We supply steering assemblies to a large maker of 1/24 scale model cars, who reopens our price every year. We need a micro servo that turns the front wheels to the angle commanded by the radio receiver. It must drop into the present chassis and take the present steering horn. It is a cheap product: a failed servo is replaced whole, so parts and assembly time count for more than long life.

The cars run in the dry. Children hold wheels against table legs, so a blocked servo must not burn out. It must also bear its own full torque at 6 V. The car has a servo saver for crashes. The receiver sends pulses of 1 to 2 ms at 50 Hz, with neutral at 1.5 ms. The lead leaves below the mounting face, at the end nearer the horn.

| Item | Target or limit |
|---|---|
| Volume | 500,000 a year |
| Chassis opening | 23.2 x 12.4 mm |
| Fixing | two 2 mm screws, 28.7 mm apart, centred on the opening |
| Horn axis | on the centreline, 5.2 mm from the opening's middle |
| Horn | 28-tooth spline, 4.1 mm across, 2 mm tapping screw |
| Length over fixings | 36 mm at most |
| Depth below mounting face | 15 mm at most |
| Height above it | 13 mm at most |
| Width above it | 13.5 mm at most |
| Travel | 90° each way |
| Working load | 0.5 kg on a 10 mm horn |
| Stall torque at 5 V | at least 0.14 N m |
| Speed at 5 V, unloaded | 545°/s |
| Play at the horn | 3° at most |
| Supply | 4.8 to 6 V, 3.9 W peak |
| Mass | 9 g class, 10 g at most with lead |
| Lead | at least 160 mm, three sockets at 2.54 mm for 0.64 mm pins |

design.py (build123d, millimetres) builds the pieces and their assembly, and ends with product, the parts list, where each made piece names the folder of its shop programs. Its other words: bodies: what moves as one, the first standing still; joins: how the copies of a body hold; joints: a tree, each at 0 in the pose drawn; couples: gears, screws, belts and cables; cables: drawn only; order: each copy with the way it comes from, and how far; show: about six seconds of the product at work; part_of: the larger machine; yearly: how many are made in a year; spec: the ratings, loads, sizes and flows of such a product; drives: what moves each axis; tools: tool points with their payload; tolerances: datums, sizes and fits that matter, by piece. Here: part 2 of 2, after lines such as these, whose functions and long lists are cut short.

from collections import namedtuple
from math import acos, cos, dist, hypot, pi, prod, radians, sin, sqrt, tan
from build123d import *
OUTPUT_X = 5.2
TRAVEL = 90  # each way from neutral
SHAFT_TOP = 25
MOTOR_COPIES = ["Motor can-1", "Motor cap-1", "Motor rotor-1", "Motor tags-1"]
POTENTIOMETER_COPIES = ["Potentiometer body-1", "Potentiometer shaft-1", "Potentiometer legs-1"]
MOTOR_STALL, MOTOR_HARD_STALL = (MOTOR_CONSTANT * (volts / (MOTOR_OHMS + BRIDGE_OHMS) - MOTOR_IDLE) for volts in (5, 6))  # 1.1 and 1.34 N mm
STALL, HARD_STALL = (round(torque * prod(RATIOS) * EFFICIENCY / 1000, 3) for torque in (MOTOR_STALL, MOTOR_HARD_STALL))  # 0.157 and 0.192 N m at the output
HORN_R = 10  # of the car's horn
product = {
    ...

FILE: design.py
    "order": [
        {"put": ["Middle case-1"]},
        {"put": ["Gear pin-1"], "from": [0, 0, 1], "travel": 10},
        {"put": MOTOR_COPIES, "from": [0, 0, -1], "travel": 20},
        {"put": POTENTIOMETER_COPIES, "from": [0, 0, -1], "travel": 22},
        # Pinion and output gear are pressed on before the board is in, with an anvil under the tail of each shaft.
        {"put": ["First gear-1"], "from": [0, 0, 1], "travel": 12},
        {"put": ["Motor pinion-1"], "from": [0, 0, 1], "travel": 12},
        {"put": ["Second gear-1"], "from": [0, 0, 1], "travel": 12},
        {"put": ["Third gear-1"], "from": [0, 0, 1], "travel": 12},
        {"put": ["Output gear-1"], "from": [0, 0, 1], "travel": 12},
        {"put": ["Top cover-1"], "from": [0, 0, 1], "travel": 16},
        {"put": ["Control board-1"], "from": [0, 0, -1], "travel": 10},
        {"put": ["Bottom cover-1"], "from": [0, 0, -1], "travel": 10},
        {"put": ["Case screw-1", "Case screw-2"], "from": [0, 0, -1], "travel": 20},
        {"put": ["Plug housing-1", "Plug contact-1", "Plug contact-2", "Plug contact-3"], "from": [0, 1, 0], "travel": 15},
    ],
    "show": [
        {"move": {"output": 35}, "seconds": 0.8},
        {"move": {"output": -35}, "seconds": 1},
        {"move": {"output": TRAVEL}, "seconds": 1.4},
        {"move": {"output": -TRAVEL}, "seconds": 1.8},
        {"move": {"output": 0}, "seconds": 1},
    ],
    "spec": {
        "grams": 9,
        "volts": 6,
        "watts": 3.9,
        "loads": [
            {"joint": "output", "newton_metres": HARD_STALL},
            {"on": "Output gear-1", "newtons": 1000 * HARD_STALL / HORN_R, "way": [0, 1, 0], "at": [OUTPUT_X, 0, SHAFT_TOP]},
        ],
        "work": [{"drive": "rotor", "by": "motor", "out": "output", "travel": 2 * TRAVEL, "newtons": 1000 * STALL, "rated": MOTOR_STALL}],
    },
}
